Makers of lightweight concrete blocks still stack many pallets by hand, which is heavy, dusty work. They need a floor-standing, jointed palletizing arm with a gripper that lifts a row of six blocks off a conveyor and sets it on the stack, close to the row before. The blocks lie side by side and touch. They are porous, and differ by up to 4 mm in length. Conveyor and pallets may stand anywhere round the arm. Between block runs it carries lighter tools, which must be held at any angle. A held row must not drop if power or air fails.

The maker builds handling machines. It will not pay for hard dies at this volume, and it cannot grind gear teeth.

| Target | Value |
|---|---|
| Load on the tool face, gripper included | 60 kg |
| Block | 274 × 130 × 71.5 mm, 3.3 kg |
| Pallet | 1,300 × 860 × 153 mm; three rows, five layers |
| Farthest row's centre from the arm's turning axis | 1,800 mm |
| Turning range | full circle |
| 90° swing with a row | 1.5 s at most |
| Gap between rows | 20 mm at most |
| Row off its place on the conveyor | up to 10 mm |
| Height error at set-down | up to 15 mm |
| Mass with gripper | 800 kg at most |
| Supply | 400 V three-phase, 14.4 kW of motors; air at 6 bar |
| Protection | IP64 |
| Tool face | ISO 9409-1-63 |
| Existing steel bedplate | three M20 threads, equally spaced on a 596 mm circle; 16 mm pins 36 mm beside two of them |
| Volume | 200 a year |
| Cost to make, without cabinet | €30,000 |

**Design reasoning**

## What a 20 kg row asks of a 60 kg arm

Six blocks weigh 6 × 3.3 = 19.8 kg, which leaves 40 kg for the gripper. The blocks touch, so jaws can reach every block only at its ends, 274 mm apart. With 17.5 mm between rows the pitch is 291.5 mm. If the third row lies at 1,800 mm, the first lies at 1,217 mm. The hardest cases are holding the load at full stretch, swinging it, and letting jaws go beside a finished row.

## Where the weight sits

| Choice | Taken | Rejected, and why |
|---|---|---|
| Arm | six axes in series | four axes with levelling rods: cannot tilt the other tools |
| Lifting | A2 drive alone | counterbalance: more parts, while on estimated masses the drive holds the load alone |
| Wrist motors | behind the elbow | at the wrist: 15 kg there adds about 170 Nm to A2, and motor cables would cross the wrist |
| Grip | six pneumatic clamps | suction: porous, dusty faces leak; one long jaw pair: six blocks of unequal length share one force |
| Set-down | beam floats upward | rigid gripper: a height error presses the stack with the arm's full force |

The shoulder axis stands 350 mm out and 815 mm up. The link arm is 850 mm long, and the wrist centre lies 820 mm along and 50 mm below the elbow. Reach is 350 + 850 + √(820² + 50²) = 2,021 mm.

At full stretch the load puts 60 × 9.81 × 1.67 = 983 Nm on A2. The arm's own weight adds about 1,900 Nm, from estimates of 90 kg at 0.43 m, 120 kg at 0.85 m and 35 kg at 1.55 m. The total is near 2,900 Nm. The 240 Nm left equals 29 kg at the elbow. An iron forearm would use that up by my estimate, so forearm, wrist body and fork are aluminium.

## Torque, joint by joint

| Axis | Need | Motor × ratio × efficiency | Reducer's rating |
|---|---|---|---|
| A1 | about 800 kg m² × 3.9 rad/s² = 3,120 Nm | 20 × 184 × 0.85 = 3,128 Nm, as the motor turns with the column | 3,136 Nm |
| A2 | about 2,900 Nm, holding | 20 × 185 × 0.85 = 3,145 Nm | 3,136 Nm |
| A3 | 60 kg at 0.82 m and 35 kg at 0.70 m: 720 Nm | 9.5 × 161 × 0.85 = 1,300 Nm | 1,225 Nm |
| A4, A5 | 240 Nm holds 60 kg up to 408 mm off the axis | 3.2 × 100 × 0.75 = 240 Nm | 268 Nm |
| A6 | 5.6 kg m² to 322°/s in 0.3 s: 105 Nm | 3.2 × 80 × 0.75 = 192 Nm | 153 Nm |

A1 and A2 use the same type of motor and of reducer, which the cost aim favours. Teeth cannot be ground here, so reducers and mitre gears are bought. The only gears that the shop cuts are the three input pinions. The cycloidal reducers' own bearings carry the tilting moment. Fourteen M16 screws at 104 kN each, on a 160 mm circle, hold 14 × 104 × 0.15 × 0.08 = 17 kNm by friction. That exceeds five times the rated torque.

Three concentric shafts run through the forearm. Toothed belts drive the outer two and a motor drives the inner one directly. Splines and a cross pin let the wrist plug on.

## Turning past a full circle

A1 turns ±185°, so a fixed stop would block part of the range. A dog under the column instead pushes a trailing stop along a curved channel, whose end the stop meets at 187.5°. A2 and A3 meet polyurethane buffers 2° past their ranges.

The harness crosses A1 in a 42 mm hose that rolls round inside the base drum at a bend radius of 115 mm. It crosses A3 in a free loop of 1,050 mm. No motor cable crosses the wrist. The tool's air and signal lines do, in spring coils.

## Letting go beside a finished row

The pads are squeezed by 3.4 mm. Over a lone row each finger opens 20 mm, so a pad clears by 16.6 mm.

On the stack there is no such room. A shut jaw passes 6.9 mm from the next row. It then opens only 5 mm, to a middle stop: the pad is 1.6 mm off its block and the jaw 1.9 mm off its neighbour. A two-position clamp would hit that row.

Each clamp closes with π/4 × (32² − 12²) × 0.6 = 415 N, less a tenth for friction. The beam hangs from two portals that rest on the rails, and can rise 17 mm on two ball rail guides.

## The last kilogram

I estimate the gripper at 38.9 kg, or 58.7 kg with its row. Eight pockets in the top plate save 551 cm³ × 2.7 = 1.5 kg. Without them the load would pass 60 kg. Light profiles, hollow jaw blocks and windows in the clamp mounts serve the same end.

## What the main pieces are made from

| Pieces | Material | Process, and what it asks |
|---|---|---|
| Base, column, link arm | ductile iron | sand cast and milled; 1.5° draft, cored rooms |
| Forearm, wrist body, fork | aluminium A356 | sand cast, milled from five sides |
| Wrist neck, front ring, collar | aluminium 6061-T6 | turned, drilled in jigs |
| Drive tubes and stubs | steel C45 | turned; splines hobbed or broached |
| Input pinions | 16MnCr5 | turned, hobbed, case-hardened; bore and seal seat ground |
| Tool flange | 42CrMo4 | turned from tempered bar |
| Rails, beam, posts, cross members | aluminium 6063-T6 | slotted profile, sawn; slots save most drilling |
| Jaw blocks | aluminium 6063-T6 | stock rectangular tube, 80 × 40 × 2 mm, sawn |
| Top plate, clamp mounts, uprights, hose troughs | aluminium 6061-T6 | milled from flat bar |
| Link, slot and hatch covers, stay, connection box | sheet steel | laser cut, bent where needed |
| A2 and A3 buffers | TPU | turned from rod |

At 200 a year sand patterns pay and casting dies do not. Motors, belts, clamps, ball rails and valves are bought.

## Building and servicing it

The base gets its hose, reducer and trailing stop before the column closes it. Link arm and forearm follow. The wrist is built on the bench and pushed on to the three shafts, A6 first. Two hatches give access to the forearm belts, and sprung gauges find each axis's zero. The gripper goes on last.

## Check against the brief

| Target | Verdict |
|---|---|
| 60 kg load | to be tested: 58.7 kg estimated, to be weighed |
| Row at 1,800 mm | met: 2,021 mm with the wrist at shoulder height, 2,010 mm at the top layer |
| Full circle | met: 370° |
| 90° swing in 1.5 s | to be tested: 1.57/2.23 + 2.23/3.9 = 1.3 s, but above 65°/s the A1 motor runs past its rated 2,000 rpm and relies on its short-time torque |
| Row gap 20 mm | met if lengths spread evenly about 274 mm: 17.5 + 2 = 19.5 mm. If 274 mm is the longest, it reaches 21.5 mm, and the row pitch must shrink by 2 mm and the middle stop move in by 1 mm; the buyer has yet to say which |
| Row 10 mm aside | met: 16.6 mm covers 10 mm and 4 mm of length |
| 4 mm length scatter | to be tested in the pads, and in the clearances on the stack: blocks of 276 mm leave 0.6 and 0.9 mm there. At 278 mm pad and jaw would touch, so row pitch and middle stop must follow the true mean length |
| Height error 15 mm | met: 17 mm |
| Mass 800 kg | met: 704 kg, the gripper's share estimated |
| 400 V, 14.4 kW | met: 2 × 4.2 + 3 + 3 × 1 kW |
| Air at 6 bar | met: the clamp force is worked at 6 bar |
| Tools at any angle | met for lighter tools: 240 and 153 Nm carry 30 kg up to 815 mm off A5, less a little for the fork's own weight, and 519 mm off A6 |
| Tool face, bedplate | met: M6 threads on a 63 mm circle, 80 mm register; three 24 mm holes on a 596 mm circle, 16 mm pin holes 36 mm beside two |
| Block, pallet | met: a layer measures 857 × 783 mm, and all three rows are in reach once the farthest lies at 1,800 mm |
| 200 a year | met: no piece needs a hard die. A hollow profile with screw channels would need an extrusion die of its own, so the jaw blocks are sawn from stock rectangular tube, with a bought sleeve round each screw. A block and its sleeves weigh 122 g, against 135 g for such a profile |
| IP64 | to be tested |
| Row held on failure | missed in part: brakes on all axes and check valves in the gripper's valve block, still to be tested, are there to hold the row if the supply fails. A line torn beyond that block would still empty the clamps, so each clamp needs a pilot-operated check valve beside it, joined to its closing port by metal pipe, within the 1.3 kg left below 60 kg. The valve's seat and pilot line have to be worked out, and a way for the closing line past each clamp, as three lines already fill the groove in its mount |
| €30,000 | not costed; shared drives, profiles and sand castings serve it, but the parts list has still to be priced |

These weak spots stay open:

- A row of ordinary concrete would overload the arm. The control must therefore read the load from A3's motor current as the row leaves the conveyor, and set too heavy a row back down. Nothing in the model does so yet, and how finely it can tell has to be tested before release.
- The cell layout puts the third row at 2,115 mm, 94 mm out of reach. The pallet must stand 315 mm nearer to bring that row to 1,800 mm.
- The clamps stand at a pitch of 175 mm, so one is idle and the fourth holds two blocks. If its pads can't hold the shorter one, the clamps must move along the beam to the blocks' own pitch of 130.6 mm.
- Clearances of 1.6 and 1.9 mm on the stack need a well-placed neighbouring row. The arm's placing error has to be measured against them; if it is too large, the 5 mm jaw must become thinner.
- Holding at full stretch uses over nine tenths of A2's rated torque, on estimated masses. The real ones have to be worked out; above 3,136 Nm the link arm must be lightened or a counterbalance added.

I haven't yet put the clamps' own check valves into the model that follows. They hold up its release.

design.py (build123d, millimetres) builds the pieces and their assembly, and ends with product, the parts list, where each made piece names the folder of its shop programs. Its other words: bodies: what moves as one, the first standing still; joins: how the copies of a body hold; joints: a tree, each at 0 in the pose drawn; stops: copies that meet at the end of a range; couples: gears, screws, belts and cables; followers: pushed along until they touch; springs: their two ends; cables: drawn only; order: each copy with the way it comes from, and how far; show: about six seconds of the product at work; stands: false if it is held, hung or bolted down; mounted: what a wall, door or bench holds; beside: lies by the product; pushed: stays until it is moved on; yearly: how many are made in a year; spec: the ratings, loads, sizes and flows of such a product; drives: what moves each axis; tools: tool points with their payload. Part 1 of 7:

FILE: design.py
"""Six-axis palletizing arm, 60 kg, with a floating six-clamp block gripper."""

import math
from bisect import bisect
from collections import namedtuple
from functools import cache
from itertools import accumulate

from build123d import *


# ---------------------------------------------------------------- axes
A2_OUT, A2_UP = 350, 815
LINK_L = 850
FOREARM_L, FOREARM_DROP = 820, 50  # the A4 line passes below A3
FLANGE_L = 170
A2_ANGLE, A3_ANGLE, A5_ANGLE = -52.5, 85, 57.5  # setting a row down, flange level
RANGES = {"A1": (-185, 185), "A2": (-135, 35), "A3": (-120, 158), "A4": (-350, 350), "A5": (-119, 119), "A6": (-350, 350)}
OVERRUN = 2  # A2 and A3 meet their buffers so far past the range

FIT, WRIST_FIT, REDUCER_FIT = 0.04, 0.1, 0.04  # play of a pilot, taken off the spigot: small ones, the wrist's flanges, the cycloidal reducers, whose seats are gauged to H7
PRESS = 0.02  # grip on a dowel
SEAT_PRESS = 0.025  # grip on a bearing's outer ring, which its C3 play allows; retaining compound holds it in warm aluminium
EDGE = 0.5  # lead-in chamfer
DRAFT = math.tan(math.radians(1.5))
PITCH = {3: 0.5, 4: 0.7, 5: 0.8, 6: 1, 8: 1.25, 10: 1.5, 12: 1.75, 16: 2}
CLEAR = {3: 3.4, 4: 4.5, 5: 5.5, 6: 6.6, 8: 9, 10: 11, 12: 13.5, 16: 17.5}
HEAD = {3: 5.5, 4: 7, 5: 8.5, 6: 10, 8: 13, 10: 16, 12: 18, 16: 24}  # ISO 4762
SINK = {4: 8, 5: 10, 6: 11, 8: 15, 10: 18, 12: 20, 16: 26}
SOCKET = {3: 2.5, 4: 3, 5: 4, 6: 5, 8: 6, 10: 8, 12: 10, 16: 14}
# DIN 6885-3, the low key for hollow shafts of 22 to 30; the A4 tube's wall takes no deeper one. 11.25 Nm at the peak press its steel flanks with 37 MPa at most
KEY_W, KEY_H, KEY_L, KEY_SUNK, KEY_HUB = 8, 5, 18, 3.1, 2
SHRINK_FIT = 0.02  # the steel pulleys go on to their keys warm, and have no play
K5, BUSH_PRESS = 0.01, 0.04  # grip of the belt-driven shafts in their bearings, and of a polymer bush in its tube
SPLINE_MODULE, SPLINE_L, SPLINE_RUNOUT, SPLINE_PLAY = 0.8, 20, 10, 0.05  # greased involute splines, by which the wrist plugs into the A4 and A5 tubes
A4_SPLINE, A5_SPLINE = 47, 28  # teeth
CLIPS = {10: (9.6, 1, 1.1, 3.3), 25: (23.9, 1.2, 1.3, 4.4), 30: (28.6, 1.5, 1.6, 5), 40: (37.5, 1.75, 1.85, 6)}  # DIN 471: groove diameter, thickness, groove width, lugs
PIN_D = 4  # spring pins through the solid shafts
# Zero gauges: the mastering probe presses a sprung pin on to the next link, and finds the notch there as the axis creeps past
MASTERING = {"A1": 0, "A2": -100, "A3": -60, "A4": 0, "A5": 90, "A6": 0}
GAUGE_REACH, GAUGE_GAP, NOTCH_D = 23, 2.5, 6  # from a gauge's seat to the next link, and from its pin at rest; both faces are machined
GAUGE_SEATED, GAUGE_TRAVEL = 4, 6  # the pin's stroke into the notch, and to its own stop
GAUGE_STUD, GAUGE_H, GAUGE_PIN_D, GAUGE_CLIP = 10, 16, 3, (2.3, 6, 0.6)  # DIN 6799: groove, outside, thickness
GAUGE_SPRING_Z, GAUGE_SPRING_L, GAUGE_SPRING_FREE, GAUGE_SPRING_D, GAUGE_WIRE = 1, 12.5, 15, 4.5, 0.4

# ---------------------------------------------------------------- bought drives
Motor = namedtuple("Motor", "side corner length flange pilot pcd screw hole shaft reach key rotor slide", defaults=(0,))
BIG_MOTOR = Motor(186, 46, 237, 14, 130, 225, 12, 13.5, 32, 40, 10, 92)
ELBOW_MOTOR = Motor(150, 27, 207, 10, 110, 188, 8, 9, 32, 40, 10, 76)
WRIST_MOTOR = Motor(78, 22, 238, 8, 60, 92, 5, 5.5, 14, 50, 5, 38, 2)  # it slides in its slots to slacken or tension a belt
PILOT_H = 3

# Cycloidal reducers, measured from the output face. At a friction of 0.15 their output screws carry 17.4 and 7 kNm, over the emergency stop's 5 x rated
Cycloid = namedtuple("Cycloid", "length carrier nose body flange flange_from seat pcd screws screw out_pcd out_screws out_screw out_depth seal spur")  # spur: where the gears that take the pinion begin
BIG_REDUCER = Cycloid(118, 204, 8, 236, 280, 66, 88, 259, 16, 12, 160, 14, 16, 28, 110, 26)
ELBOW_REDUCER = Cycloid(84, 150, 6, 176, 221, 48, 64, 200, 16, 10, 112, 8, 16, 28, 76, 37)
BIG_RATIO, ELBOW_RATIO, WRIST_RATIO = 185, 161, 80
DOWEL_D, DOWEL_L = 8, 20
PINION_MODULE, PINION_TEETH = 1.5, 17
PINION_SLEEVE, PINION_STEM, PINION_NECK = 48, 30, 21.5
PINION_FROM, PINION_SLEEVE_TO, PINION_RUNOUT, PINION_FACE = 6, 48, 16, 25  # from the motor's flange
SEAL_D, SEAL_W = 47, 7
O_CORD, O_GROOVE_W, O_GROOVE_DEEP = 3, 4, 2.3  # squeezed 23 %
O_GROOVE_AT, O_LEAD, O_LEAD_ANGLE = 3, 3, 20  # from a reducer's flange to its ring's groove; the bore's lead-in, to ISO 3601-2, whose angle also leads a shaft into a lip seal
PLUG_D, PLUG_PITCH, TAPER_PLUG_L = 16, 1.5, 10
SLEEVE_ROOM, STEM_ROOM, SEAL_AT = 56, 36, 50  # bores round a pinion, and its seal's distance from the motor

# ---------------------------------------------------------------- base
DRUM_R0, DRUM_R1, DRUM_TOP, DRUM_WALL = 262, 254, 480, 12
FOOT_H, FOOT_UNDER, FOOT_R, LUG_R, LUG_W = 58, 3, 280, 335, 140
LUG_POCKET_W, LUG_POCKET_R, LUG_T = 108, 266, 25
ANCHOR_R, ANCHOR_D = 298, 24  # for M20 screws, class 10.9, into a steel bedplate
LOCATOR_X, LOCATOR_D, LOCATOR_DEEP = 36, 16, 16  # under two lugs, for the bedplate's round and flat-sided pins
LUG_TURNS = (0, 120, 240)
FLOOR_TOP, DRAIN_R, DRAIN_TURNS = 17, 200, (90, 160, 210, 270, 330, 20)  # a drain between each two ribs
PEDESTAL_R, PEDESTAL_WALL = 146, 14
RIBS, RIB_T, RIB_TOP, RIB_LOW, RIB_KNEE = 6, 11, 260, 104, 178  # tie the pedestal to the drum, below the harness
A1_FACE = 433  # the A1 reducer's output face
PEDESTAL_TOP = A1_FACE - BIG_REDUCER.seat
SUMP_Z = A1_FACE - BIG_REDUCER.length - 2
HOUSING_W, HOUSING_Y, HOUSING_Z0, HOUSING_Z1, HOUSING_WALL = 260, 425, 50, 362, 12
PORT_W, PORT_Z0, PORT_Z1 = 150, 60, 200  # the harness's way into the drum
PLATE_T = 3
BOX_Y, BOX_Z, BOX_L, BOX_H, BOX_DEEP, BOX_T = 350, 234, 178, 192, 98, 1.5
BOX_POSTS, BOX_PORT, BOX_PORT_AT = (-72, 56), 25, (-8, -66)
BOX_POST_Z, BOX_POST_L, GASKET_T, GASKET_W, CORNER_GAP = 78, 100, 5, 9, 0.2
LID, LID_Z = (BOX_L + 4, BOX_H + 4), BOX_T + BOX_POST_L  # the lid seats on its posts, and the walls sink 30 % into the foam
BOARD_L, BOARD_H, BOARD_T, BOARD_AT, BOARD_LIFT, BOARD_EDGE = 120, 100, 1.6, (-8, 12), 10, 5
# Trailing stop of A1, met at 187.5 degrees. Its buffer bears the drive's peak of 45 kN; 1450 J of a runaway crush it by 30 of its 50 free mm
CHANNEL_R0, CHANNEL_R1, CHANNEL_Z, CHANNEL_DEEP, CHANNEL_WALL, CHANNEL_HALF = 150.6, 206, 414, 32, 8, 60
CHANNEL_FLOOR, CHANNEL_FOOT, SILL_H, PASSAGE_R = 12, 158, 12, (166, 197.5)
SLIDE_W, SLIDE_H, SLIDE_T, SLIDE_R = 48, 50, 10, 175.5
TRACK_R, TRACK_W, TRACK_DEEP, TRACK_HALF, TONGUE = 180, 18, 5, 51, (15, 3)  # milled in the channel's floor, for the plates' tongues
CRUSH_D, CRUSH_L, CRUSH_Z = 48, 70, 25
DOG_R, DOG_Z, DOG_HALF, TRAIL = (169, 188), 430, 28, 35.5
SLIDE_HALF = CRUSH_L / 2 + SLIDE_T
# The harness crosses A1 in a smooth spiral hose of polyurethane, 36 inside, clamped to base and column. Its lower leg unrolls in two troughs on the ribs; its upper leg glides
# in a third, on two arms of the pedestal, where the bend never comes. The bend, of radius 115, runs from -180 to 5 degrees, and no free span exceeds 470
HOSE_D, LOOP_R, LOOP_BEND = 42, 211, -88
TROUGH_W, TROUGH_H, TROUGH_FLOOR, TROUGH_RIM, TROUGH_HALF, TROUGH_SCREW_R = 52, 14, 5, 2.5, 59, 226
TROUGH_TURNS, SHELF_TURN, SHELF_Z = (-30, -150), 75, 323
ARM_T, ARM_R, ARM_TIP, ARM_ROOT = 14, 236, 20, 44
HOLDER, HOLDER_FOOT, HOLDER_AXIS, HOLDER_HOLES, HOLDER_THREAD = (50, 36, 53), (44, 10), 28, (16, 11), 11
HOLDER_TURN, DRIVER_TURN, DRIVER_L = 48, 54, 88  # the fixed holder on its trough; the moving one, on two posts under the column

# ---------------------------------------------------------------- column
DISC_R, DISC_Z0, DISC_Z1 = 320, 484, 503
STRIP_Y, STRIP_W, STRIP_H = 88, 52, 8
HUB_R, HUB_STEP_R, HUB_STEP_Z = 114, 138, 466
WELL_R, WELL_WALL, WELL_Z, WELL_SLOPE = 171, 13, 702, 0.66
A1_MOTOR_Z, A1_MOTOR_SEAT, A1_CLAMP = 509, 262, 34  # the motor's pad stands above the well's floor
WELL_DRAIN_D, WELL_DRAIN_TURNS = 16, (60, 170)  # through the well's wall, level with its floor
SCREW_CAP = (26, 6.5)  # keeps water from a carrier screw under the A1 motor
RING_R, RING_X0, RING_X1 = 161, -60, 40
RECESS_R, RECESS_X, A2_MOTOR_X = 137, 22, 72
A2_FACE = -112
WEB_SIDE = [(-215, 500), (-481, 722), (-350, 815), (-316, 972), (-200, 950), (-155, 925), (-105, 765), (-60, 500)]  # y, z
WEB_FRONT = [(-107, 500), (90, 500), (RING_X1, 735), (RING_X1, 990), (RING_X0, 990), (RING_X0, 660)]  # x, z
WEB_POCKET = [(-356, 648), (-356, 634), (-208, 513), (-172, 513), (-172, 648)]
WEB_BROW = [(-356, 647), (-172, 647), (-172, 652), (-250, 674), (-356, 652)]
WEB_RIB = (-18, -2)
WEB_HOLLOW, WEB_HOLLOW_X = [(-120, 664), (-245, 664), (-240, 940), (-120, 890)], (-44, 24)  # cored from the well
OIL_ROOM, HUB_ROOM = (40, 80, 44), (112, 470)  # cored behind the A2 motor and under the A1 motor
GAUGE_LUG = [(-60, 965), (-34, 965), (-36, 1012), (-44, 1022), (-80, 1022), (-80, 1007), (-60, 1005)]  # x, z
GAUGE_LUG_W, A2_GAUGE_X = 56, -72
SLOT_Y, SLOT_W, SLOT_X0, SLOT_X1, SLOT_MOUTH, SLOT_R = 222, 52, -62, 70, 28, 10  # L-shaped harness slot
HOOD_W, HOOD_Y, HOOD_T = 72, 214, 3
HOOD_LINE = [(204, HOOD_T / 2), (176, HOOD_T / 2), (70, 64), (-58, 64)]  # x, and height over the disc
HOOD_SKIRT = [(8, 0), (8, 6), (37, 50), (107, 6), (107, 0)]  # down the slope, and in from it
# Buffers of polyurethane, 60 Shore D, which gives a third at 30 MPa: 82 kN and 1100 J on A2, 45 kN and 450 J on A3
Buffer = namedtuple("Buffer", "d length radius z")
A2_BUFFER, A3_BUFFER, BUFFER_FOOT = Buffer(60, 70, 172, -100), Buffer(45, 50, 146, -93), 10
ABUTMENT_W, ABUTMENT_L, ABUTMENT_X, ABUTMENT_RIB = 58, 32, -128, 20  # behind the A2 buffers
VENT_R, VENT_DEEP, VENT_FROM, A2_PLUG_R = 104, 38, 23, 107  # oil ports

# ---------------------------------------------------------------- link arm (x along it, z along the joint axes)
LINK_WALL, LINK_EDGE = 12, 12
LINK_FOOT_R, LINK_HALF, LINK_HEAD_R, LINK_WAIST, LINK_TAPER = 126, 103, 100, 400, 5
LINK_IN = -135
LINK_BOW = [(-140, -194), (0, -222), (290, -281), (520, -283), (760, -260), (850, -238), (962, -196)]
LINK_HUB_R, LINK_HUB_Z, HEAD_HUB_Z = 137, -64, -103
A3_FACE, LINK_SEAT, LINK_COVER_Z = -126, -144, -198
FOOT_OPENING, HEAD_OPENING, COVER_LAP, COVER_T = 190, 150, 15, 3
SEAT_RELIEF, DRAIN_POCKET, DRAIN_OUT, LINK_FLOOR = 6, 16, 9, LINK_IN - LINK_WALL  # a carrier bears from its O-ring outward
NOTCH_LUG = [(120, 19), (242, 10), (242, 24), (198, 46), (166, 62), (120, 62)]
NOTCH_STEP, NOTCH_Z = 184, -97
A2_DOG_TURN, A2_DOG, A2_DOG_Z = 82, [(122, 0), (202, 0), (202, -26), (108, -62)], (-132, -78)  # meets the forward buffer
HEAD_BOSS_TURN, HEAD_BOSS_HALF, HEAD_BOSS_R, HEAD_BOSS_Z, SCOOP_R, SCOOP_DEEP = 62, 32, 124, (-164, -121), 44, 20
HORN_R, HORN_Z = (124, 169), (-196, -121, -71)  # meets the A3 buffers
HEAD_GAUGE_R, EAR_W, EAR_T = 134, 22, 18
WINDOWS, WINDOW_L, WINDOW_W, WINDOW_R = ((270, -208), (545, -198)), 130, 60, 24  # harness windows in the back
WINDOW_Y, LINER_T, LINER_L = (114, 107), 3, 24  # their rubber liners
STAY_PAD, STAY_PAD_Y = (626, 718, -222, -150), -106  # x and z of the seat for the trunk's stay and the link's earth lead
STAY_X, STAY_Z, STAY_W, STAY_T, STAY_L, STAY_FOOT = 660, -140, 64, 5, 210, 78
CLEAT, CLEAT_OUT = (30, 52, 60), 190
TRUNKS = {18: -106, 12: -90.5, 8: -119.5}  # power, resolvers and air: each crosses A3 in its own plane, between link arm and forearm

# ---------------------------------------------------------------- forearm (x back from the wrist centre, y up, z along A3)
FOREARM_ROWS = [(356, -68, 68, -68, 68, 2, 0), (420, -68, 68, -68, 68, 2, 0), (500, -68, 68, -67, 67, 2.1, 0), (590, -70, 86, -67, 67, 2.3, 0), (670, -73, 116, -67, 66, 2.6, 0),
                (750, -79, 150, -66, 60, 3, 0), (820, -88, 165, -60, 53, 3.4, 0), (885, -92, 160, -48, 48, 3.4, 0)]
FOREARM_WALL = 10
WRIST_D, WRIST_JOINT, WRIST_FLANGE_T, WRIST_SEAT_R, WRIST_PILOT, WRIST_PCD = 184, 342, 24, 73, 120, 161
WRIST_SPIGOT, STEADY_T, STEADY_PLAY, STEADY_BUSH_L = 40, 6, 0.3, 10  # the spigot guides the wrist on to the shafts, which the steadies keep in line
CASE_SIDE = [(790, -72), (875, -128), (955, -168), (1012, -168), (1012, 168), (900, 172), (790, 130)]
CASE_END, CASE_HALF, CASE_CHAMFER, CASE_H = 1012, 55, 22, 168
BULKHEAD, CHAMBER_HALF, CHAMBER_H = (942, 960), 40, 150
HATCH_X, HATCH_Y, HATCH, HATCH_R, HATCH_COVER, HATCH_SCREW = 985, 95, (40, 60), 8, (52, 92), 39  # to guide each belt on and measure its tension
DRUM_R, DRUM_Z = 120, -100
DRUM_FLOOR, DRUM_WALL_Z, A3_MOTOR_Z = -40, -27, 52
A3_DOG_TURN, A3_DOG_HALF, A3_DOG_Z = 262, 28, -116  # carries the buffers, whose faces lie so many degrees to each side
P_CLIPS_X, P_CLIP_Y, P_CLIP_Z, P_CLIP_BOSS = (640, 500), -76, -54, 30  # seats of the tool leads' clips
P_CLIP_D, P_CLIP_W, P_CLIP_T, P_CLIP_LINER, P_CLIP_BEND, P_CLIP_HOLE = 15, 15, 1, 1.8, 1.5, 6.4
P_CLIP_HX, P_CLIP_END, P_CLIP_RUN, P_CLIP_ARC, P_CLIP_WIDE = 16, 23.5, 7.08, 292, 17.4
FOREARM_PADS = [(796, 183, 42, 52), (978, 184, 40, 54), (726, 146, 22, 92), (598, 97, 84, 34), (503, 74, 52, 24)]  # x, top, length, width
KEEL_ROWS = [(560, -62, -44, -36, 36, 3, 0), (640, -74, -50, -50, 50, 3.4, 0), (740, -83, -59, -56, 56, 3.6, 0), (830, -102, -76, -52, 52, 3.6, 0), (885, -122, -98, -36, 36, 3, 0)]  # the rib along the underside
MOTOR_PLATE_T = 20
MOTOR_FACE = CASE_END + MOTOR_PLATE_T
BELT_PITCH, BELT_W, PULLEY_W = 5, 15, 20  # 5M, high-torque grade: 135 N of pull at the rated torque, 355 N at the peak
MOTOR_TEETH, TUBE_TEETH, LONG_BELT = 32, 40, 80
HAND_TEETH, HAND_BELT = 24, 61
MOTOR_PITCH = 109.8  # centres of the 400 mm belts
A4_PULLEY, A5_PULLEY = 962, 990
# The A4 belt lies beyond its motor's shaft. Its pulley runs in two bearings of a quill, which slides with the motor: 550 N on the front one at the peak, and none on the motor
QUILL_T, QUILL_FLANGE, QUILL_D, QUILL_FROM, QUILL_COLLAR = 10, 106, 56, 985, 30
PLATE_DOWEL = (6, 16)  # two put the motor plate's bearing in line with the bulkhead's

# ---------------------------------------------------------------- wrist (stations back from the wrist centre)
RING_FROM, NECK_FROM, OUTPUT_FROM, OUTPUT_D = 245, 262, 192, 156
SEAM_D, SEAM_W = 180, 4  # the groove at each end of the neck
A4_FACE, A4_SEAT, A4_INPUT = 246, 276, 324  # hollow strain wave unit
A4_BODY, A4_FLANGE, A4_PCD, A4_OUT, A4_OUT_PCD, A4_IN, A4_IN_PCD, A4_BORE, A4_WAVE = 140, 175, 158, 118, 84, 64, 55, 46, 80
OUTPUT_WEB, BODY_PILOT, BODY_PCD, BODY_FLANGE_T = 232, 104, 128, 16
COLLAR_FLAT, COLLAR_CLIP_X, A4_GAUGE_TURN = 75, 206, -67.5
BODY_ROWS = [(8, -40, 40, -34, 46, 2.4, 0), (60, -47, 47, -42, 54, 2.4, 0), (110, -54, 54, -52, 60, 2.2, 0), (150, -66, 66, -66, 68, 2, 0), (176, -73, 73, -73, 73, 2, 0), (OUTPUT_FROM, -75, 75, -75, 75, 2, 0)]
BARREL_R, BARREL_Z, BOSS_R, BOSS_Z = 77, 65, 48, -54
BARREL_LINE = [(BOSS_R, -44), (45, -42), (46, -22), (53, 2), (66, 28), (BARREL_R, 47)]  # radius, z
SCALLOP_W, SCALLOP_L, SCALLOP_R = 26, 84, 5  # room for a torque wrench on the flange's screws
NOTCH_EAR = (18, 93, 52)  # on the barrel, under the A5 gauge: width, radius, underside
PLUG_X, PLUG_Y, PLUG_BOSS = 150, 70, 40
A5_SPIGOT, A5_BACK, A5_FLANGE, A5_FLANGE_TO, A5_PCD, A5_OUT, A5_FACE, A5_OUT_PCD = 120, 47, 152, 85, 137, 112, 93, 62
Mitre = namedtuple("Mitre", "module teeth face front back bore hub")  # front and back from the cone's apex
BIG_MITRE, SMALL_MITRE = Mitre(2, 32, 11, 32, 52, 25, 42), Mitre(1.5, 20, 6, 11, 28, 12, 21)
MITRE_PIN = 22
CHEEK_R, CHEEK_OUT, CHEEK_FACET, CHEEK_FLAT = 73, 125, 110, 46
FAR_R, FAR_LOW_R, FAR_IN, FAR_OUT, FAR_COVER_T = 71, 58, -56, -94, 12
FORK_BOTTOM, FORK_HALF, FORK_RIDGE, FORK_EAVE = 138, 66, 67, 104
FORK_SLOPE = [(37, CHEEK_OUT), (88, 112), (FORK_BOTTOM, 60)]
# The yoke's flanks meet the wrist body 2.5 degrees past the range of A5, as its end stops
YOKE_RELIEF = [(62, 14), (80, 45), (96, 48), (96, 68), (80, 71), (80, 88), (73, 88)]  # clears the A5 reducer and the notch's ear
YOKE_ROOM = (92, 116, 28, -26, 40)  # x, half width and z of the cored hollow
YOKE_PLUG_X, YOKE_PLUG_D, YOKE_PLUG_PITCH, YOKE_PLUG_L = 115, 10, 1, 8
LOWER_SHAFT = 90
IDLER, IDLER_D, IDLER_W, IDLER_HUB, IDLER_THROW = (52, 19), 26, 16, 14, 2  # on its eccentric it sets the 305 mm belt by 1.4 either way
BELT_ROOM, BELT_FLOOR = (52, 36), -70
WINDOW_AT, WINDOW_SIZE, WINDOW_FLOOR = 87, (18, 46), BARREL_Z + GAUGE_REACH
CAP_D, CAP_T = 84, 5
A6_SPIGOT, A6_BACK, A6_FLANGE, A6_FLANGE_TO, A6_PCD, A6_OUT, A6_FACE = 92, 119, 118, 150, 105, 80, 155
TOOL_D, TOOL_REGISTER, TOOL_PCD, TOOL_PILOT, TOOL_PIN, TOOL_STEP = 92, 80, 63, 40, 6, 6  # ISO 9409-1-63: 80 h8, 40 H7, pin hole 6 H7, with seven M6
GAUGE_POST, GAUGE_POST_TURN, A6_GAUGE_X = (9, 30, 28), -45, 158
HAND_PULLEY, HAND_BEARING = 82, 73  # outward from the wrist centre
A5_STUB_END, A6_STUB_END, A6_STUB_PIN = 398, 436, 430  # the wrist's shafts plug into the forearm's in turn, A6 first
END_FLOAT, FLARE = 2, (2, 4)  # in their sockets; the mouth of their slots, a side and long
NEEDLE, NEEDLES_AT, NEEDLE_PRESS = (12, 16, 10), (33, 73), 0.03  # carry the A6 stub behind its gear
STUB_SEAL, SNOUT_SEAL, HAND_SEAL = (12, 16, 3), (25, 42, 7), (12, 22, 7)  # close the wrist's two oil rooms
A4_TUBE_FROM, A5_TUBE_FROM, A6_TUBE_FROM = 346, 370, 402
A6_TAIL, TAIL_PLAY, LIP_LEAD = 10, 0.03, 0.7  # the A6 stub's groove and cross hole pass clear of its seal's lip, which a lead-in so deep then lifts

# ---------------------------------------------------------------- the load
BLOCK, BLOCK_GAP, ROW_GAP, STACK = (130, 274, 71.5), 0.6, 17.5, (6, 3, 5)
PALLET, PALLET_X, PALLET_BACK = (860, 1300, 153), 48, 362
PALLET_BOARD, PALLET_POST, PALLET_GAP, PALLET_CORNER = 23.5, 156, 45, 18

# ---------------------------------------------------------------- gripper (z up from the flange's face)
ADAPTER_D, ADAPTER_NECK, ADAPTER_RING, ADAPTER_H, ADAPTER_PILOT = 96, 76, 7, 24, 30
TOP_L, TOP_W, TOP_T, TOP_CORNER = 520, 135, 20, 22
TOP_WAY_X, TOP_WAY, TOP_CLIP = 70, 6, (-180, 52)  # the groove for the switch's lead, and the tool leads' last clip
TOP_SCREWS, TOP_POCKETS, TOP_SKIN, TOP_RIB, TOP_POCKET_R = 160, ((-283, -220), (-168, -48), (48, 100), (126, 189)), 4, 6, 8  # ribbed underneath, to lighten the gripper
PROFILE, GROOVE, GROOVE_LIP, GROOVE_DEEP, GROOVE_IN, GROOVE_FLOOR, CORE = 45, 10, 4.5, 13.5, 20, 13.6, 10.2  # 45 series, slot 10, light
PROFILE_WALL = {1: 1.5, 3: 2}  # by the cells of its width
ROW_X = -47  # middle of the row of clamps
RAIL_X, RAIL_Y, BEAM_X, FLOAT = (-425, 522), 44, (-540, 525), 17
PORTALS = (-400, 292)
RAIL_TOP = -ADAPTER_H - TOP_T
BEAM_TOP = RAIL_TOP - PROFILE - FLOAT
BEAM_BOTTOM = BEAM_TOP - PROFILE
POST_L, CAP_THICK, BRACKET = 132, 4, (42, 43, 5)
POST_Y, POST_TOP = 2 * PROFILE, BEAM_BOTTOM + POST_L
# The float runs on two ball rail guides of size 15. Each bears 100 Nm: a swing asks 40, and a landing on one end 70
GUIDE_RAIL, GUIDE_PITCH, CARRIAGE, CARRIAGE_TOP, CARRIAGE_SCREWS, CARRIAGE_Z = 15, 60, (34, 61, 4.3), 28, 26, -56
UPRIGHT_X, UPRIGHT_W = (-10, 22), 36
GUIDE_T, GUIDE_L, GUIDE_W, GUIDE_H, FLOAT_BUFFER_D = 16, 128, 20, 50, 30
SLOT_CLAMP = 9  # what an M8 x 20 clamps on to a slot nut
CLAMPS, CLAMP_PITCH = 6, 175  # set along the beam's grooves. On these narrow blocks five clamps carry the six; the fourth holds two, through its deep pads
MOUNT_W, MOUNT_L, MOUNT_T, MOUNT_WAY = 86, 112, 15, (32, 12)
MOUNT_WINDOW, MOUNT_WINDOW_AT, MOUNT_WINDOW_R = (26, 30), (22, 36), 6  # four lighten it
CLAMP_W, CLAMP_L, CLAMP_H, CLAMP_SINK, PORT_Y = 76, 108, 68, 14.5, 10
FINGER_W, FINGER_T, FINGER_H = 84, 20, 99
# A finger's travel from the block. Wide open, over a row that lies alone, a pad clears by 16.6: enough for a row 10 aside and blocks 4 apart in length.
# On the stack the jaws go down shut, 6.9 off the next row, and open only to the clamp's middle stop: the pad is then 1.6 off its block and the jaw 1.9 off that row
STROKE, RELEASE, RESERVE = 20, 5, 5
CLAMP_BORE, CLAMP_FORCE = 32, 375  # 6 bar on the ring round the piston rod give 415 N, less a tenth for friction
RODS = ((-20, -20, 12), (18, -48, 12))  # x, z and diameter of a finger's guide rod and piston rod
JAW_W, JAW_H, JAW_T, JAW_SCREWS = 94, 139, 5, 48
JAW_BLOCK_W, JAW_BLOCK_H, JAW_BLOCK_L = 80, 40, 60
JAW_BLOCK_WALL = 2  # stock rectangular tube
JAW_SLEEVE = (8.4, 16, JAW_BLOCK_L)  # round each screw, whose pull would else bend the jaw across the open tube
# Cellular polyurethane: a block 4 mm shorter than its neighbour under the same jaw keeps 100 N or more, and is held with 2.4 times its weight. The bevel keeps its edge from peeling
PAD_W, PAD_H, PAD_T, PAD_SQUEEZE, PAD_BEVEL = JAW_W - 1, 40, 9, 3.4, (8, 12)
CLAMP_TOP = BEAM_BOTTOM - MOUNT_T
JAW_Y, JAW_Z = BLOCK[1] / 2 + PAD_T - PAD_SQUEEZE, -2 - FINGER_H + JAW_BLOCK_H / 2  # a jaw's inner face, and its screws below the clamp's top
FINGER_Y = JAW_Y - JAW_BLOCK_L - FINGER_T
FLAG_X, FLAG, FLAG_DROP, FLAG_BLOCK, FLAG_SCREWS = -62, (36, 90, 5), 5.5, 25, 14
SWITCH_X, SWITCH_D, SWITCH_GAP, SWITCH_OUT = -42, 18, 4, 22.5
SWITCH_FOOT, SWITCH_LEG, SWITCH_W, SWITCH_T, SWITCH_SCREW = 50, 42, 42, 3, 32
VALVE_X, VALVE_SCREWS = -200, 50

# ---------------------------------------------------------------- frames
FLIP = Rot(180, 0, 0)
ALONG_X = Location(Plane((0, 0, 0), (0, 1, 0), (1, 0, 0)))  # turns z into x
ALONG_Y = Location(Plane((0, 0, 0), (-1, 0, 0), (0, 1, 0)))
FRONT = Location(Plane.XZ)
SHOULDER = Location(Plane((0, -A2_OUT, A2_UP), (0, -1, 0), (1, 0, 0)))
LINK = SHOULDER * Rot(0, 0, A2_ANGLE)
HEAD_AT = Pos(LINK_L, 0, 0)
FOREARM = LINK * HEAD_AT * Rot(0, 0, A3_ANGLE) * Pos(FOREARM_L, FOREARM_DROP, 0) * Rot(0, 0, 180)
ELBOW_AT = Pos(FOREARM_L, FOREARM_DROP, 0)
AXIAL = FOREARM * ALONG_X
FORK = FOREARM * Rot(0, 0, 180 + A5_ANGLE)
HAND = FORK * ALONG_X
FAR = FORK * FLIP
TOOL = Pos((HAND * Pos(0, 0, FLANGE_L)).position)
BOX_AT = Location(Plane((HOUSING_W / 2, BOX_Y, BOX_Z), (0, 1, 0), (1, 0, 0)))
PLATE_AT = Location(Plane((0, HOUSING_Y, (HOUSING_Z0 + HOUSING_Z1) / 2), (-1, 0, 0), (0, 1, 0)))
A1_REDUCER_AT = Pos(0, 0, A1_FACE) * FLIP
A2_REDUCER_AT = SHOULDER * Pos(0, 0, A2_FACE)
A3_REDUCER_AT = ELBOW_AT * Pos(0, 0, A3_FACE)
A1_MOTOR_AT = Pos(0, 0, A1_MOTOR_Z) * Rot(0, 0, 90)
A2_MOTOR_AT = SHOULDER * Pos(0, 0, A2_MOTOR_X) * Rot(0, 0, 180)
A3_MOTOR_AT = ELBOW_AT * Pos(0, 0, A3_MOTOR_Z) * Rot(0, 0, -45)
WRIST_SEATS_AT = [Pos(h, 0, MOTOR_FACE) * Rot(0, 0, -90) for h in (-MOTOR_PITCH, MOTOR_PITCH, 0)]  # A4, A5, A6
WRIST_MOTORS_AT = [WRIST_SEATS_AT[0] * Pos(0, 0, QUILL_T), *WRIST_SEATS_AT[1:]]
# Each pinion reaches its reducer's spur gears: A1's from the output side, the others from the back
PINION_TIP = A1_MOTOR_Z - A1_FACE + BIG_REDUCER.spur + PINION_FACE
SHOULDER_PINION_TIP = A2_MOTOR_X - A2_FACE - BIG_REDUCER.spur
ELBOW_PINION_TIP = A3_MOTOR_Z - A3_FACE - ELBOW_REDUCER.spur


# ================================================================ features that many pieces share
Holes = namedtuple("Holes", "places d depth tap pitch thread sink sink_depth cone ream", defaults=(0, 0, 0, 0, 0, 0, False))
Turned = namedtuple("Turned", "outside inside grooves leads", defaults=((), (), ()))  # steps of (diameter, from, to); leads: the corners that enter a lip seal
POINT = 0.5 / math.tan(math.radians(59))  # a drill's point, per mm of diameter


def circle(pcd, count, z=0, start=0, down=False):
    """Places on a bolt circle; their z points out of the work."""
    return [Rot(0, 0, start + 360 * k / count) * Pos(pcd / 2, 0, z) * (FLIP if down else Pos()) for k in range(count)]


def spots(points, z=0, down=False):
    return [Pos(x, y, z) * (FLIP if down else Pos()) for x, y in points]


def corners(x, y):
    return [(-x, -y), (x, -y), (x, y), (-x, y)]


def facing(at, way):
    return Location(Plane(at, z_dir=way))


def within(frame, places):
    return [frame * p for p in places]


def lifted(places, by):
    return [p * Pos(0, 0, by) for p in places]


def tapped(places, m, thread, pitch=None):
    pitch = pitch or PITCH[m]
    return Holes(places, round(m - pitch + 0.001, 1) if m != 8 and m != 12 else {8: 6.8, 12: 10.2}[m], thread + round(3 * pitch), m, pitch, thread)


def clearance(places, m, depth, sunk=0):
    return Holes(places, CLEAR[m], depth + 1, sink=SINK[m] if sunk else 0, sink_depth=sunk)


def countersunk(places, m, depth):
    return Holes(places, CLEAR[m], depth + 1, cone=round(2.24 * m + 0.2, 1))


def reamed(places, d, depth):
    return Holes(places, d, depth, ream=True)


def gauge_seat(places, depth=GAUGE_REACH):
    """Tapped for the gauge's stud, and drilled right through for its pin."""
    return tapped(places, 8, GAUGE_STUD + 3)._replace(depth=max(depth, GAUGE_STUD + 7))


def notch(gauge):
    """The conical notch under a gauge that stands at this place."""
    return Holes([gauge * Pos(0, 0, -GAUGE_REACH)], NOTCH_D, 0.3)


def drilled(holes):
    """The room that a table of holes takes."""
    out = []
    for h in holes:
        r = h.d / 2
        if h.tap:
            mouth = [(h.tap / 2, 0), (h.tap / 2, -h.thread), (r, -h.thread)]
        elif h.cone:
            mouth = [(h.cone / 2, 0), (r, r - h.cone / 2)]
        else:
            mouth = [(r, 0)]
        if h.sink:
            mouth = [(h.sink / 2, 0), (h.sink / 2, -h.sink_depth), *((x, z - h.sink_depth if z == 0 else z) for x, z in mouth)]
        tool = revolved([(0, 0), *mouth, (r, -h.depth), (0, -h.depth - POINT * h.d)])
        out += [tool.solid().moved(p) for p in h.places]
    return out


def revolved(points):
    with BuildPart() as part:
        with BuildSketch(Plane.XZ):
            with BuildLine():
                Polyline(*points, close=True)
            make_face()
        revolve(axis=Axis.Z)
    return part.part


def stepped(steps, side, leads=()):
    """Radius and z along a row of steps, with a chamfer on each corner that stands out. side: 1 on a shaft, -1 in a bore."""
    points = []
    for k, (d, z0, z1) in enumerate(steps):
        for z, way, j in ((z0, 1, k - 1), (z1, -1, k + 1)):
            rise = side * (d - steps[j][0]) / 2 if 0 <= j < len(steps) else 2 * EDGE
            c = min(EDGE, rise / 2) if d and rise > 0 else 0
            c, length = (LIP_LEAD, LIP_LEAD / math.tan(math.radians(O_LEAD_ANGLE))) if c and z in leads else (c, c)
            points += [(d / 2 - side * c, z), (d / 2, z + way * length)][::way] if c else [(d / 2, z)]
    return points


def half_section(t):
    """The outline of a turned piece, for a sketch on Plane.XZ."""
    ends = [(0, t.outside[0][1]), (0, t.outside[-1][2])]
    with BuildSketch(Plane.XZ) as sketch:
        with BuildLine():
            Polyline(*stepped(t.outside, 1, t.leads), *(stepped(t.inside, -1) if t.inside else ends)[::-1], close=True)
        make_face()
        for d, z0, z1 in t.grooves:
            with Locations((d / 2, z0)):
                Rectangle(5, z1 - z0, align=Align.MIN, mode=Mode.SUBTRACT)
    return sketch.sketch


def bored(steps, frame=Pos(), sealed=False):
    """The room of a stepped bore, from its mouth down: (diameter, from, to), with a lead-in at each step. sealed: an O-ring enters its mouth."""
    points = [(0, steps[0][1])]
    for k, (d, z0, z1) in enumerate(steps):
        wide, deep = (O_LEAD * math.tan(math.radians(O_LEAD_ANGLE)), O_LEAD) if sealed and k == 0 else (EDGE, EDGE)
        points += [(d / 2 + wide, z0), (d / 2, z0 + math.copysign(deep, z1 - z0)), (d / 2, z1)]
    return frame * revolved([*points, (0, steps[-1][2])])


def rod(d, z0, z1, frame=Pos(), d1=None):
    return frame * revolved([(0, z0), (d / 2, z0), ((d1 or d) / 2, z1), (0, z1)])


def slab(x0, x1, y0, y1, z0, z1):
    return Solid.make_box(x1 - x0, y1 - y0, z1 - z0, Plane((x0, y0, z0)))


def outline(points, plane=Plane.XY, radius=0):
    with BuildSketch(plane) as sketch:
        with BuildLine():
            Polyline(*points, close=True)
        make_face()
        if radius:
            fillet(sketch.vertices(), radius)
    return sketch.sketch


def inset(points, by):
    """A polygon with each side moved in."""
    turn = math.copysign(1, sum(a[0] * b[1] - b[0] * a[1] for a, b in zip(points, points[1:] + points[:1])))
    out = []
    for a, b, c in zip(points[-1:] + points, points, points[1:] + points[:1]):
        n, m = [Vector(p[1] - q[1], q[0] - p[0]).normalized() * turn for p, q in ((a, b), (b, c))]
        step = (n + m) * (by / (1 + n.dot(m)))
        out.append((b[0] + step.X, b[1] + step.Y))
    return out


def tapered(points, levels, plane=Plane.XY):
    """A drafted prism: the polygon at each of (height, inset)."""
    return Solid.make_loft([Wire.make_polygon([plane.from_local_coords((x, y, z)) for x, y in inset(points, by)]) for z, by in levels], ruled=True)


def prism(points, z0, z1, plane=Plane.XY, radius=0):
    return Solid.extrude(outline(points, plane.offset(z0), radius).face(), plane.z_dir * (z1 - z0))


def egg(r0, r1, apart, plane=Plane.XY):
    """Two circles on the x axis and their tangents."""
    s = (r0 - r1) / apart
    c = math.sqrt(1 - s * s)
    with BuildSketch(plane) as sketch:
        with BuildLine():
            ThreePointArc((r0 * s, r0 * c), (-r0, 0), (r0 * s, -r0 * c))
            Line((r0 * s, -r0 * c), (apart + r1 * s, -r1 * c))
            ThreePointArc((apart + r1 * s, -r1 * c), (apart + r1, 0), (apart + r1 * s, r1 * c))
            Line((apart + r1 * s, r1 * c), (r0 * s, r0 * c))
        make_face()
    return sketch.sketch


def sector(points, half, turn):
    """A section of radius and z, swept half degrees to each side of turn."""
    return Solid.revolve(outline(points, Plane.XZ).face(), 2 * half, Axis.Z).rotate(Axis.Z, turn - half)


def keyway(d, z0, z1, width, depth):
    """A round-ended slot on the +x side of a shaft."""
    with BuildPart() as slot:
        with BuildSketch(Plane((d / 2 - depth, 0, (z0 + z1) / 2), (0, 0, 1), (1, 0, 0))):
            SlotOverall(z1 - z0, width)
        extrude(amount=depth + 1)
    return slot.part


def hub_keyway(bore, z0, z1, width=KEY_W, depth=KEY_HUB):
    return slab(0, bore / 2 + depth, -width / 2, width / 2, z0, z1)


def bent(points, thickness, width):
    """A strip whose middle runs through the points in x and z, bent at a radius of one thickness."""
    with BuildPart() as strip:
        with BuildSketch(Plane.XZ):
            with BuildLine():
                FilletPolyline(*points, radius=1.5 * thickness)
            trace(line_width=thickness)
        extrude(amount=width / 2, both=True)
    return strip.part


def section_wire(x, y0, y1, z0, z1, n, mid, slope):
    """A full oval across X, whose halves lean in from mid by the draft."""
    y, half, edges = (y0 + y1) / 2, (y1 - y0) / 2, []
    for high in (z1 - mid, z0 - mid):
        lean = slope * abs(high)
        turns = [k * math.pi / 400 for k in range(401)]
        rise = [abs(math.sin(t)) ** (2 / n) if 0 < k < 400 else 0 for k, t in enumerate(turns)]
        fine = [Vector(x, y + (half - lean * r) * math.copysign(abs(math.cos(t)) ** (2 / n), math.cos(t)), mid + high * r) for t, r in zip(turns, rise)]
        run = [0, *accumulate((b - a).length for a, b in zip(fine, fine[1:]))]
        marks = [(bisect(run, s := run[-1] * k / 12) - 1, s) for k in range(1, 12)]
        points = [fine[0], *(fine[i] + (fine[i + 1] - fine[i]) * ((s - run[i]) / (run[i + 1] - run[i])) for i, s in marks), fine[-1]]
        ways = [Vector(0, -lean, way * high).normalized() * (run[-1] / 12) for way in (1, -1)]
        edges.append(Edge.make_spline(points, ways, parameters=list(range(13)), scale=False))
    return Wire(edges)


def flowing(rows, wall=0, count=14, at=Plane.XY):
    """A smooth body along X through rows of (x, y0, y1, z0, z1, fullness, parting); with wall, the room inside it."""
    rows = [(r[0], r[1] + wall, r[2] - wall, r[3] + wall, r[4] - wall, *r[5:]) for r in rows]
    rates = [[(v - u) / (b[0] - a[0]) for u, v in zip(a, b)] for a, b in zip(rows, rows[1:])]
    slopes = [rates[0], *([2 * p * q / (p + q) if p * q > 0 else 0 for p, q in zip(a, b)] for a, b in zip(rates, rates[1:])), rates[-1]]
    wires = []
    for i in range(count):
        x = rows[0][0] + (rows[-1][0] - rows[0][0]) * i / (count - 1)
        k = min(bisect([r[0] for r in rows], x), len(rows) - 1) - 1
        h = rows[k + 1][0] - rows[k][0]
        t = (x - rows[k][0]) / h
        row = [(1 + 2 * t) * (1 - t) ** 2 * a + t * (1 - t) ** 2 * h * p + t * t * (3 - 2 * t) * b + t * t * (t - 1) * h * q for a, b, p, q in zip(rows[k], rows[k + 1], slopes[k], slopes[k + 1])]
        wires.append(at * section_wire(*row, DRAFT))
    return Solid.make_loft(wires)


def involute_gear(module, teeth, play=0):
    """Outline of a 20 degree gear; play widens it all round, for the hub that it plugs into."""
    r = module * teeth / 2
    base, tip, root = r * math.cos(math.radians(20)), r + module + play, r - (0.95 if play else 1.25) * module

    def point(radius, k, side):
        a = math.acos(min(base / radius, 1))
        half = math.pi / 2 / teeth + 0.0149 - math.tan(a) + a + play / r
        return Vector(radius, 0).rotate(Axis.Z, math.degrees(2 * math.pi * k / teeth + side * half))

    radii = [root + (tip - root) * i / 5 for i in range(6)]
    with BuildSketch() as gear:
        with BuildLine():
            for k in range(teeth):
                Spline(*[point(q, k, -1) for q in radii])
                RadiusArc(point(tip, k, -1), point(tip, k, 1), -tip)
                Spline(*[point(q, k, 1) for q in radii[::-1]])
                RadiusArc(point(root, k, 1), point(root, k + 1, -1), -root)
        make_face()
    return gear.sketch


def tooth_gaps(module, teeth, z0, z1):
    """What the hob takes from a blank."""
    with BuildPart() as gaps:
        with BuildSketch(Plane.XY.offset(z0)):
            Circle(module * (teeth / 2 + 2))
            add(involute_gear(module, teeth), mode=Mode.SUBTRACT)
        extrude(amount=z1 - z0)
    return gaps.part


def spline_tip(teeth):
    return round(SPLINE_MODULE * (teeth + 2), 1)


def spline_root(teeth):
    return round(SPLINE_MODULE * (teeth - 2.5), 1)


def spline_socket(teeth, z0, z1):
    """What the broach takes from a bore."""
    return Solid.extrude((Pos(0, 0, z0) * involute_gear(SPLINE_MODULE, teeth, SPLINE_PLAY)).face(), Vector(0, 0, z1 - z0))


def pitch_radius(teeth):
    return teeth * BELT_PITCH / (2 * math.pi)


def reducer_screws(c, z):
    return circle(c.pcd, c.screws, z, 180 / c.screws, down=True)


def output_screws(c, z, down=True):
    return circle(c.out_pcd, c.out_screws, z, 0, down)


def output_dowel(c, z, down=False):
    return circle(c.out_pcd, 1, z, 180 / c.out_screws, down)


def motor_screws(m, z=0):
    return circle(m.pcd, 4, z, 45)


# ================================================================ base
PLATE_SCREWS = spots([(x * (HOUSING_W - HOUSING_WALL) / 2, y) for x in (-1, 1) for y in (-145, 0, 145)])
BOX_POST_SPOTS = spots([(x, y) for x in BOX_POSTS for y in (-BOX_POST_Z, BOX_POST_Z)])
BASE_BORE = [(BIG_REDUCER.body, PEDESTAL_TOP, SUMP_Z)]
BASE_DRAINS = [Rot(0, 0, a) * Pos(DRAIN_R, 0, FLOOR_TOP) for a in DRAIN_TURNS]
A1_GAUGE_AT = Pos(DRUM_WALL / 2 - DRUM_R1, 0, DISC_Z1)
A1_PLUG = facing((0, CHANNEL_FOOT, SUMP_Z), (0, 1, 0))  # drains and fills A1; key and hose reach it from the connector housing
TRACK_ENDS = [Rot(0, 0, 90 + side * TRACK_HALF) * Pos(TRACK_R, 0, CHANNEL_Z) for side in (-1, 1)]
HOUSING_BACK = DRUM_R0 + 0.5
BASE_EARTH = Location(Plane((0, HOUSING_BACK, 260), (0, 0, -1), (0, 1, 0)))
TROUGHS_AT = [*(Rot(0, 0, turn) * Pos(0, 0, RIB_LOW) for turn in TROUGH_TURNS), Rot(0, 0, SHELF_TURN) * Pos(0, 0, SHELF_Z)]
TROUGH_SCREWS = [Rot(0, 0, side * 180 / RIBS) * Pos(TROUGH_SCREW_R, 0, 0) for side in (-1, 1)]
BASE_HOLES = [
    Holes(BASE_DRAINS, 8, FLOOR_TOP),
    Holes([Rot(0, 0, a) * Pos(0, -ANCHOR_R, LUG_T) for a in LUG_TURNS], ANCHOR_D, LUG_T + 1),
    tapped(within(A1_REDUCER_AT, reducer_screws(BIG_REDUCER, BIG_REDUCER.seat)), 12, 21),
    Holes([facing((0, HOUSING_BACK, SUMP_Z), (0, 1, 0))], 22, 2 * DRUM_WALL),
    Holes([A1_PLUG], 6, 50),
    tapped([A1_PLUG], PLUG_D, 12, PLUG_PITCH),
    tapped([BASE_EARTH], 6, 10),
    tapped(within(PLATE_AT, PLATE_SCREWS), 5, 12),
    tapped(within(BOX_AT, BOX_POST_SPOTS), 6, HOUSING_WALL + 2),
    Holes([BOX_AT * Pos(*BOX_PORT_AT)], BOX_PORT, HOUSING_WALL + 1),
    reamed([Rot(0, 0, a) * Pos(LOCATOR_X, -ANCHOR_R, 0) * FLIP for a in LUG_TURNS[1:]], LOCATOR_D, LOCATOR_DEEP),
    tapped([at * p for at in TROUGHS_AT for p in TROUGH_SCREWS], 5, 13),
    notch(Rot(0, 0, MASTERING["A1"]) * A1_GAUGE_AT),
]


def foot_plan():
    one = [(-LUG_W / 2, -LUG_R), (LUG_W / 2, -LUG_R), tuple(Vector(0, -FOOT_R).rotate(Axis.Z, 60))[:2]]
    return [tuple(Vector(*p).rotate(Axis.Z, a))[:2] for a in LUG_TURNS for p in one]


def lug_sole(z0, z1):
    """The pad under a lug, which stands on the floor."""
    plan = [(-LUG_W / 2 + 4, -LUG_R + 2), (LUG_W / 2 - 4, -LUG_R + 2), (LUG_W / 2 - 4, -245), (-LUG_W / 2 + 4, -245)]
    return tapered(plan, [(z0, (z1 - z0) * 0.2), (z1, 0)])


@cache
def base_skin():
    with BuildPart() as base:
        add(tapered(foot_plan(), [(FOOT_UNDER, 0), (FOOT_H + 4, FOOT_H * DRAFT)]))
        add(revolved([(0, 0), (350, 0), (350, 20), (288, FOOT_H - 3), (DRUM_R0, FOOT_H), (0, FOOT_H)]), mode=Mode.INTERSECT)
        add(revolved([(0, FOOT_UNDER), (DRUM_R0, FOOT_UNDER), (DRUM_R0, FOOT_H), (DRUM_R1, DRUM_TOP), (0, DRUM_TOP)]))
        pocket = [(-LUG_POCKET_W / 2, -360), (LUG_POCKET_W / 2, -360), (LUG_POCKET_W / 2, -LUG_POCKET_R), (-LUG_POCKET_W / 2, -LUG_POCKET_R)]
        with PolarLocations(0, len(LUG_TURNS)):
            add(tapered(pocket, [(LUG_T, 2), (FOOT_H + 5, 0)]), mode=Mode.SUBTRACT)
            add(lug_sole(0, FOOT_UNDER))
    return base.part

@cache
def base_casting():
    under, top = SUMP_Z - PEDESTAL_WALL, CHANNEL_Z + CHANNEL_DEEP
    with BuildPart() as base:
        add(base_skin())
        add(prism(corners(HOUSING_W / 2, (HOUSING_Z1 - HOUSING_Z0) / 2), -225, 0, Plane(PLATE_AT), 6))  # connector housing
        with BuildSketch(Plane.XZ) as rooms:  # the harness's ring-shaped room, and the hollow of the pedestal
            Polygon((PEDESTAL_R, FLOOR_TOP), (DRUM_R0 - DRUM_WALL, FLOOR_TOP), (DRUM_R1 - DRUM_WALL, DRUM_TOP), (0, DRUM_TOP), (0, PEDESTAL_TOP), (PEDESTAL_R, PEDESTAL_TOP), align=None)
            Polygon((0, 0), (PEDESTAL_R - PEDESTAL_WALL, 0), (PEDESTAL_R - PEDESTAL_WALL, under), (0, under), align=None)
            fillet([v for v in rooms.vertices() if v.X > 1 and v.Y in (FLOOR_TOP, under)], 8)
        revolve(axis=Axis.Z, mode=Mode.SUBTRACT)
        inner, outer = PEDESTAL_R - PEDESTAL_WALL / 2, DRUM_R0 - DRUM_WALL / 2
        with PolarLocations(0, RIBS):
            add(prism([(inner, FLOOR_TOP - 2), (outer, FLOOR_TOP - 2), (outer, RIB_LOW), (RIB_KNEE, RIB_LOW), (PEDESTAL_R + 6, RIB_TOP), (inner, RIB_TOP)], -RIB_T / 2, RIB_T / 2, Plane.XZ))
        arm = prism([(inner, SHELF_Z - ARM_ROOT), (ARM_R, SHELF_Z - ARM_TIP), (ARM_R, SHELF_Z), (inner, SHELF_Z)], -ARM_T / 2, ARM_T / 2, Plane.XZ)
        add([Rot(0, 0, SHELF_TURN + side * 180 / RIBS) * arm for side in (-1, 1)])  # carry the upper trough
        with BuildPart(mode=Mode.SUBTRACT):  # inside the connector housing
            add(prism(corners(HOUSING_W / 2 - HOUSING_WALL, (HOUSING_Z1 - HOUSING_Z0) / 2 - HOUSING_WALL), -225, 1, Plane(PLATE_AT), 6))
            add(rod(2 * HOUSING_BACK, 0, DRUM_TOP), mode=Mode.SUBTRACT)
        add(prism([(-PORT_W / 2, PORT_Z0 + 8), (PORT_W / 2, PORT_Z0 + 8), (PORT_W / 2, PORT_Z1), (-PORT_W / 2, PORT_Z1)], -280, -220, Plane.XZ, 20), mode=Mode.SUBTRACT)
        r0, r1, low = PEDESTAL_R - 2, CHANNEL_R1 + CHANNEL_WALL, CHANNEL_Z - CHANNEL_FLOOR  # the trailing stop's channel
        add(sector([(r0, under - 20), (CHANNEL_FOOT, under), (CHANNEL_FOOT, low - 12), (CHANNEL_FOOT + 12, low), (r1, low), (r1, top), (r0, top)], CHANNEL_HALF, 90))
        add(sector([(CHANNEL_R0, CHANNEL_Z), (CHANNEL_R1, CHANNEL_Z), (CHANNEL_R1, top), (CHANNEL_R0, top)], TRAIL, 90), mode=Mode.SUBTRACT)
        for side in (-1, 1):  # its ends lie flat on the slide plates
            add(Rot(0, 0, 90 + side * TRAIL) * prism([(CHANNEL_R0, 0), (CHANNEL_R1, 0), (CHANNEL_R1 - 1, side * SLIDE_HALF / 2), (CHANNEL_R1 - 5, side * SLIDE_HALF), (CHANNEL_R0 - 2, side * SLIDE_HALF)], CHANNEL_Z, top), mode=Mode.SUBTRACT)
        (r0, r1), sill = PASSAGE_R, CHANNEL_Z + SILL_H  # the dog passes between the shoulders of each end
        add(sector([(r0, sill), (r1, sill), (r1, top), (r0, top)], CHANNEL_HALF + 1, 90), mode=Mode.SUBTRACT)
        add([rod(TRACK_W + 4, 0, SILL_H + 1, at) for at in TRACK_ENDS], mode=Mode.SUBTRACT)
    return base.part


def make_base():
    with BuildPart() as base:
        add(base_casting())
        add(bored(BASE_BORE, sealed=True), mode=Mode.SUBTRACT)
        with BuildSketch(Plane.XY.offset(CHANNEL_Z)):
            SlotArc(CenterArc((0, 0), TRACK_R, 90 - TRACK_HALF, 2 * TRACK_HALF, mode=Mode.PRIVATE), TRACK_W)
        extrude(amount=-TRACK_DEEP, mode=Mode.SUBTRACT)
        add(drilled(BASE_HOLES), mode=Mode.SUBTRACT)
    return base.part


HOLDER_SPOTS = spots(corners(*HOLDER_HOLES))
FIXED_HOLDER = Rot(0, 0, HOLDER_TURN) * Pos(LOOP_R, 0, TROUGH_FLOOR)  # on a trough
TROUGH_HOLES = [countersunk(lifted(TROUGH_SCREWS, TROUGH_FLOOR), 5, TROUGH_FLOOR), clearance([FIXED_HOLDER * p * Pos(0, 0, -TROUGH_FLOOR) * FLIP for p in HOLDER_SPOTS[::2]], 6, TROUGH_FLOOR)]
TROUGH_FLANK = [(TROUGH_W / 2, 0), (TROUGH_W / 2, TROUGH_H), (TROUGH_W / 2 - TROUGH_RIM, TROUGH_H), (TROUGH_W / 2 - TROUGH_RIM, TROUGH_FLOOR)]
TROUGH_SECTION = [*TROUGH_FLANK, *((-r, z) for r, z in TROUGH_FLANK[::-1])]


@cache
def make_hose_trough():
    with BuildPart() as trough:
        add(sector([(LOOP_R + r, z) for r, z in TROUGH_SECTION], TROUGH_HALF, 0))
        add(drilled(TROUGH_HOLES), mode=Mode.SUBTRACT)
    return trough.part


SOCKET_AT, SOCKET_SIZE, SOCKET_CUT, SOCKET_HOLES = (0, -70), (150, 56, 32), (112, 36), (65, 16)  # 24-pole heavy-duty motor socket
AIR_AT, AIR_D = (60, -120), 14.5
PLATE_SIZE = (HOUSING_W, HOUSING_Z1 - HOUSING_Z0)
SOCKET_SPOTS = within(Pos(*SOCKET_AT), spots(corners(*SOCKET_HOLES)))


def make_connector_plate():
    with BuildPart() as plate:
        with BuildSketch():
            RectangleRounded(*PLATE_SIZE, 6)
            with Locations(SOCKET_AT):
                RectangleRounded(*SOCKET_CUT, 3, mode=Mode.SUBTRACT)
            with Locations(*PLATE_SCREWS):
                Circle(CLEAR[5] / 2, mode=Mode.SUBTRACT)
            with Locations(*SOCKET_SPOTS):
                Circle(CLEAR[4] / 2, mode=Mode.SUBTRACT)
            with Locations(AIR_AT):
                Circle(AIR_D / 2, mode=Mode.SUBTRACT)
        extrude(amount=PLATE_T)
    return plate.part
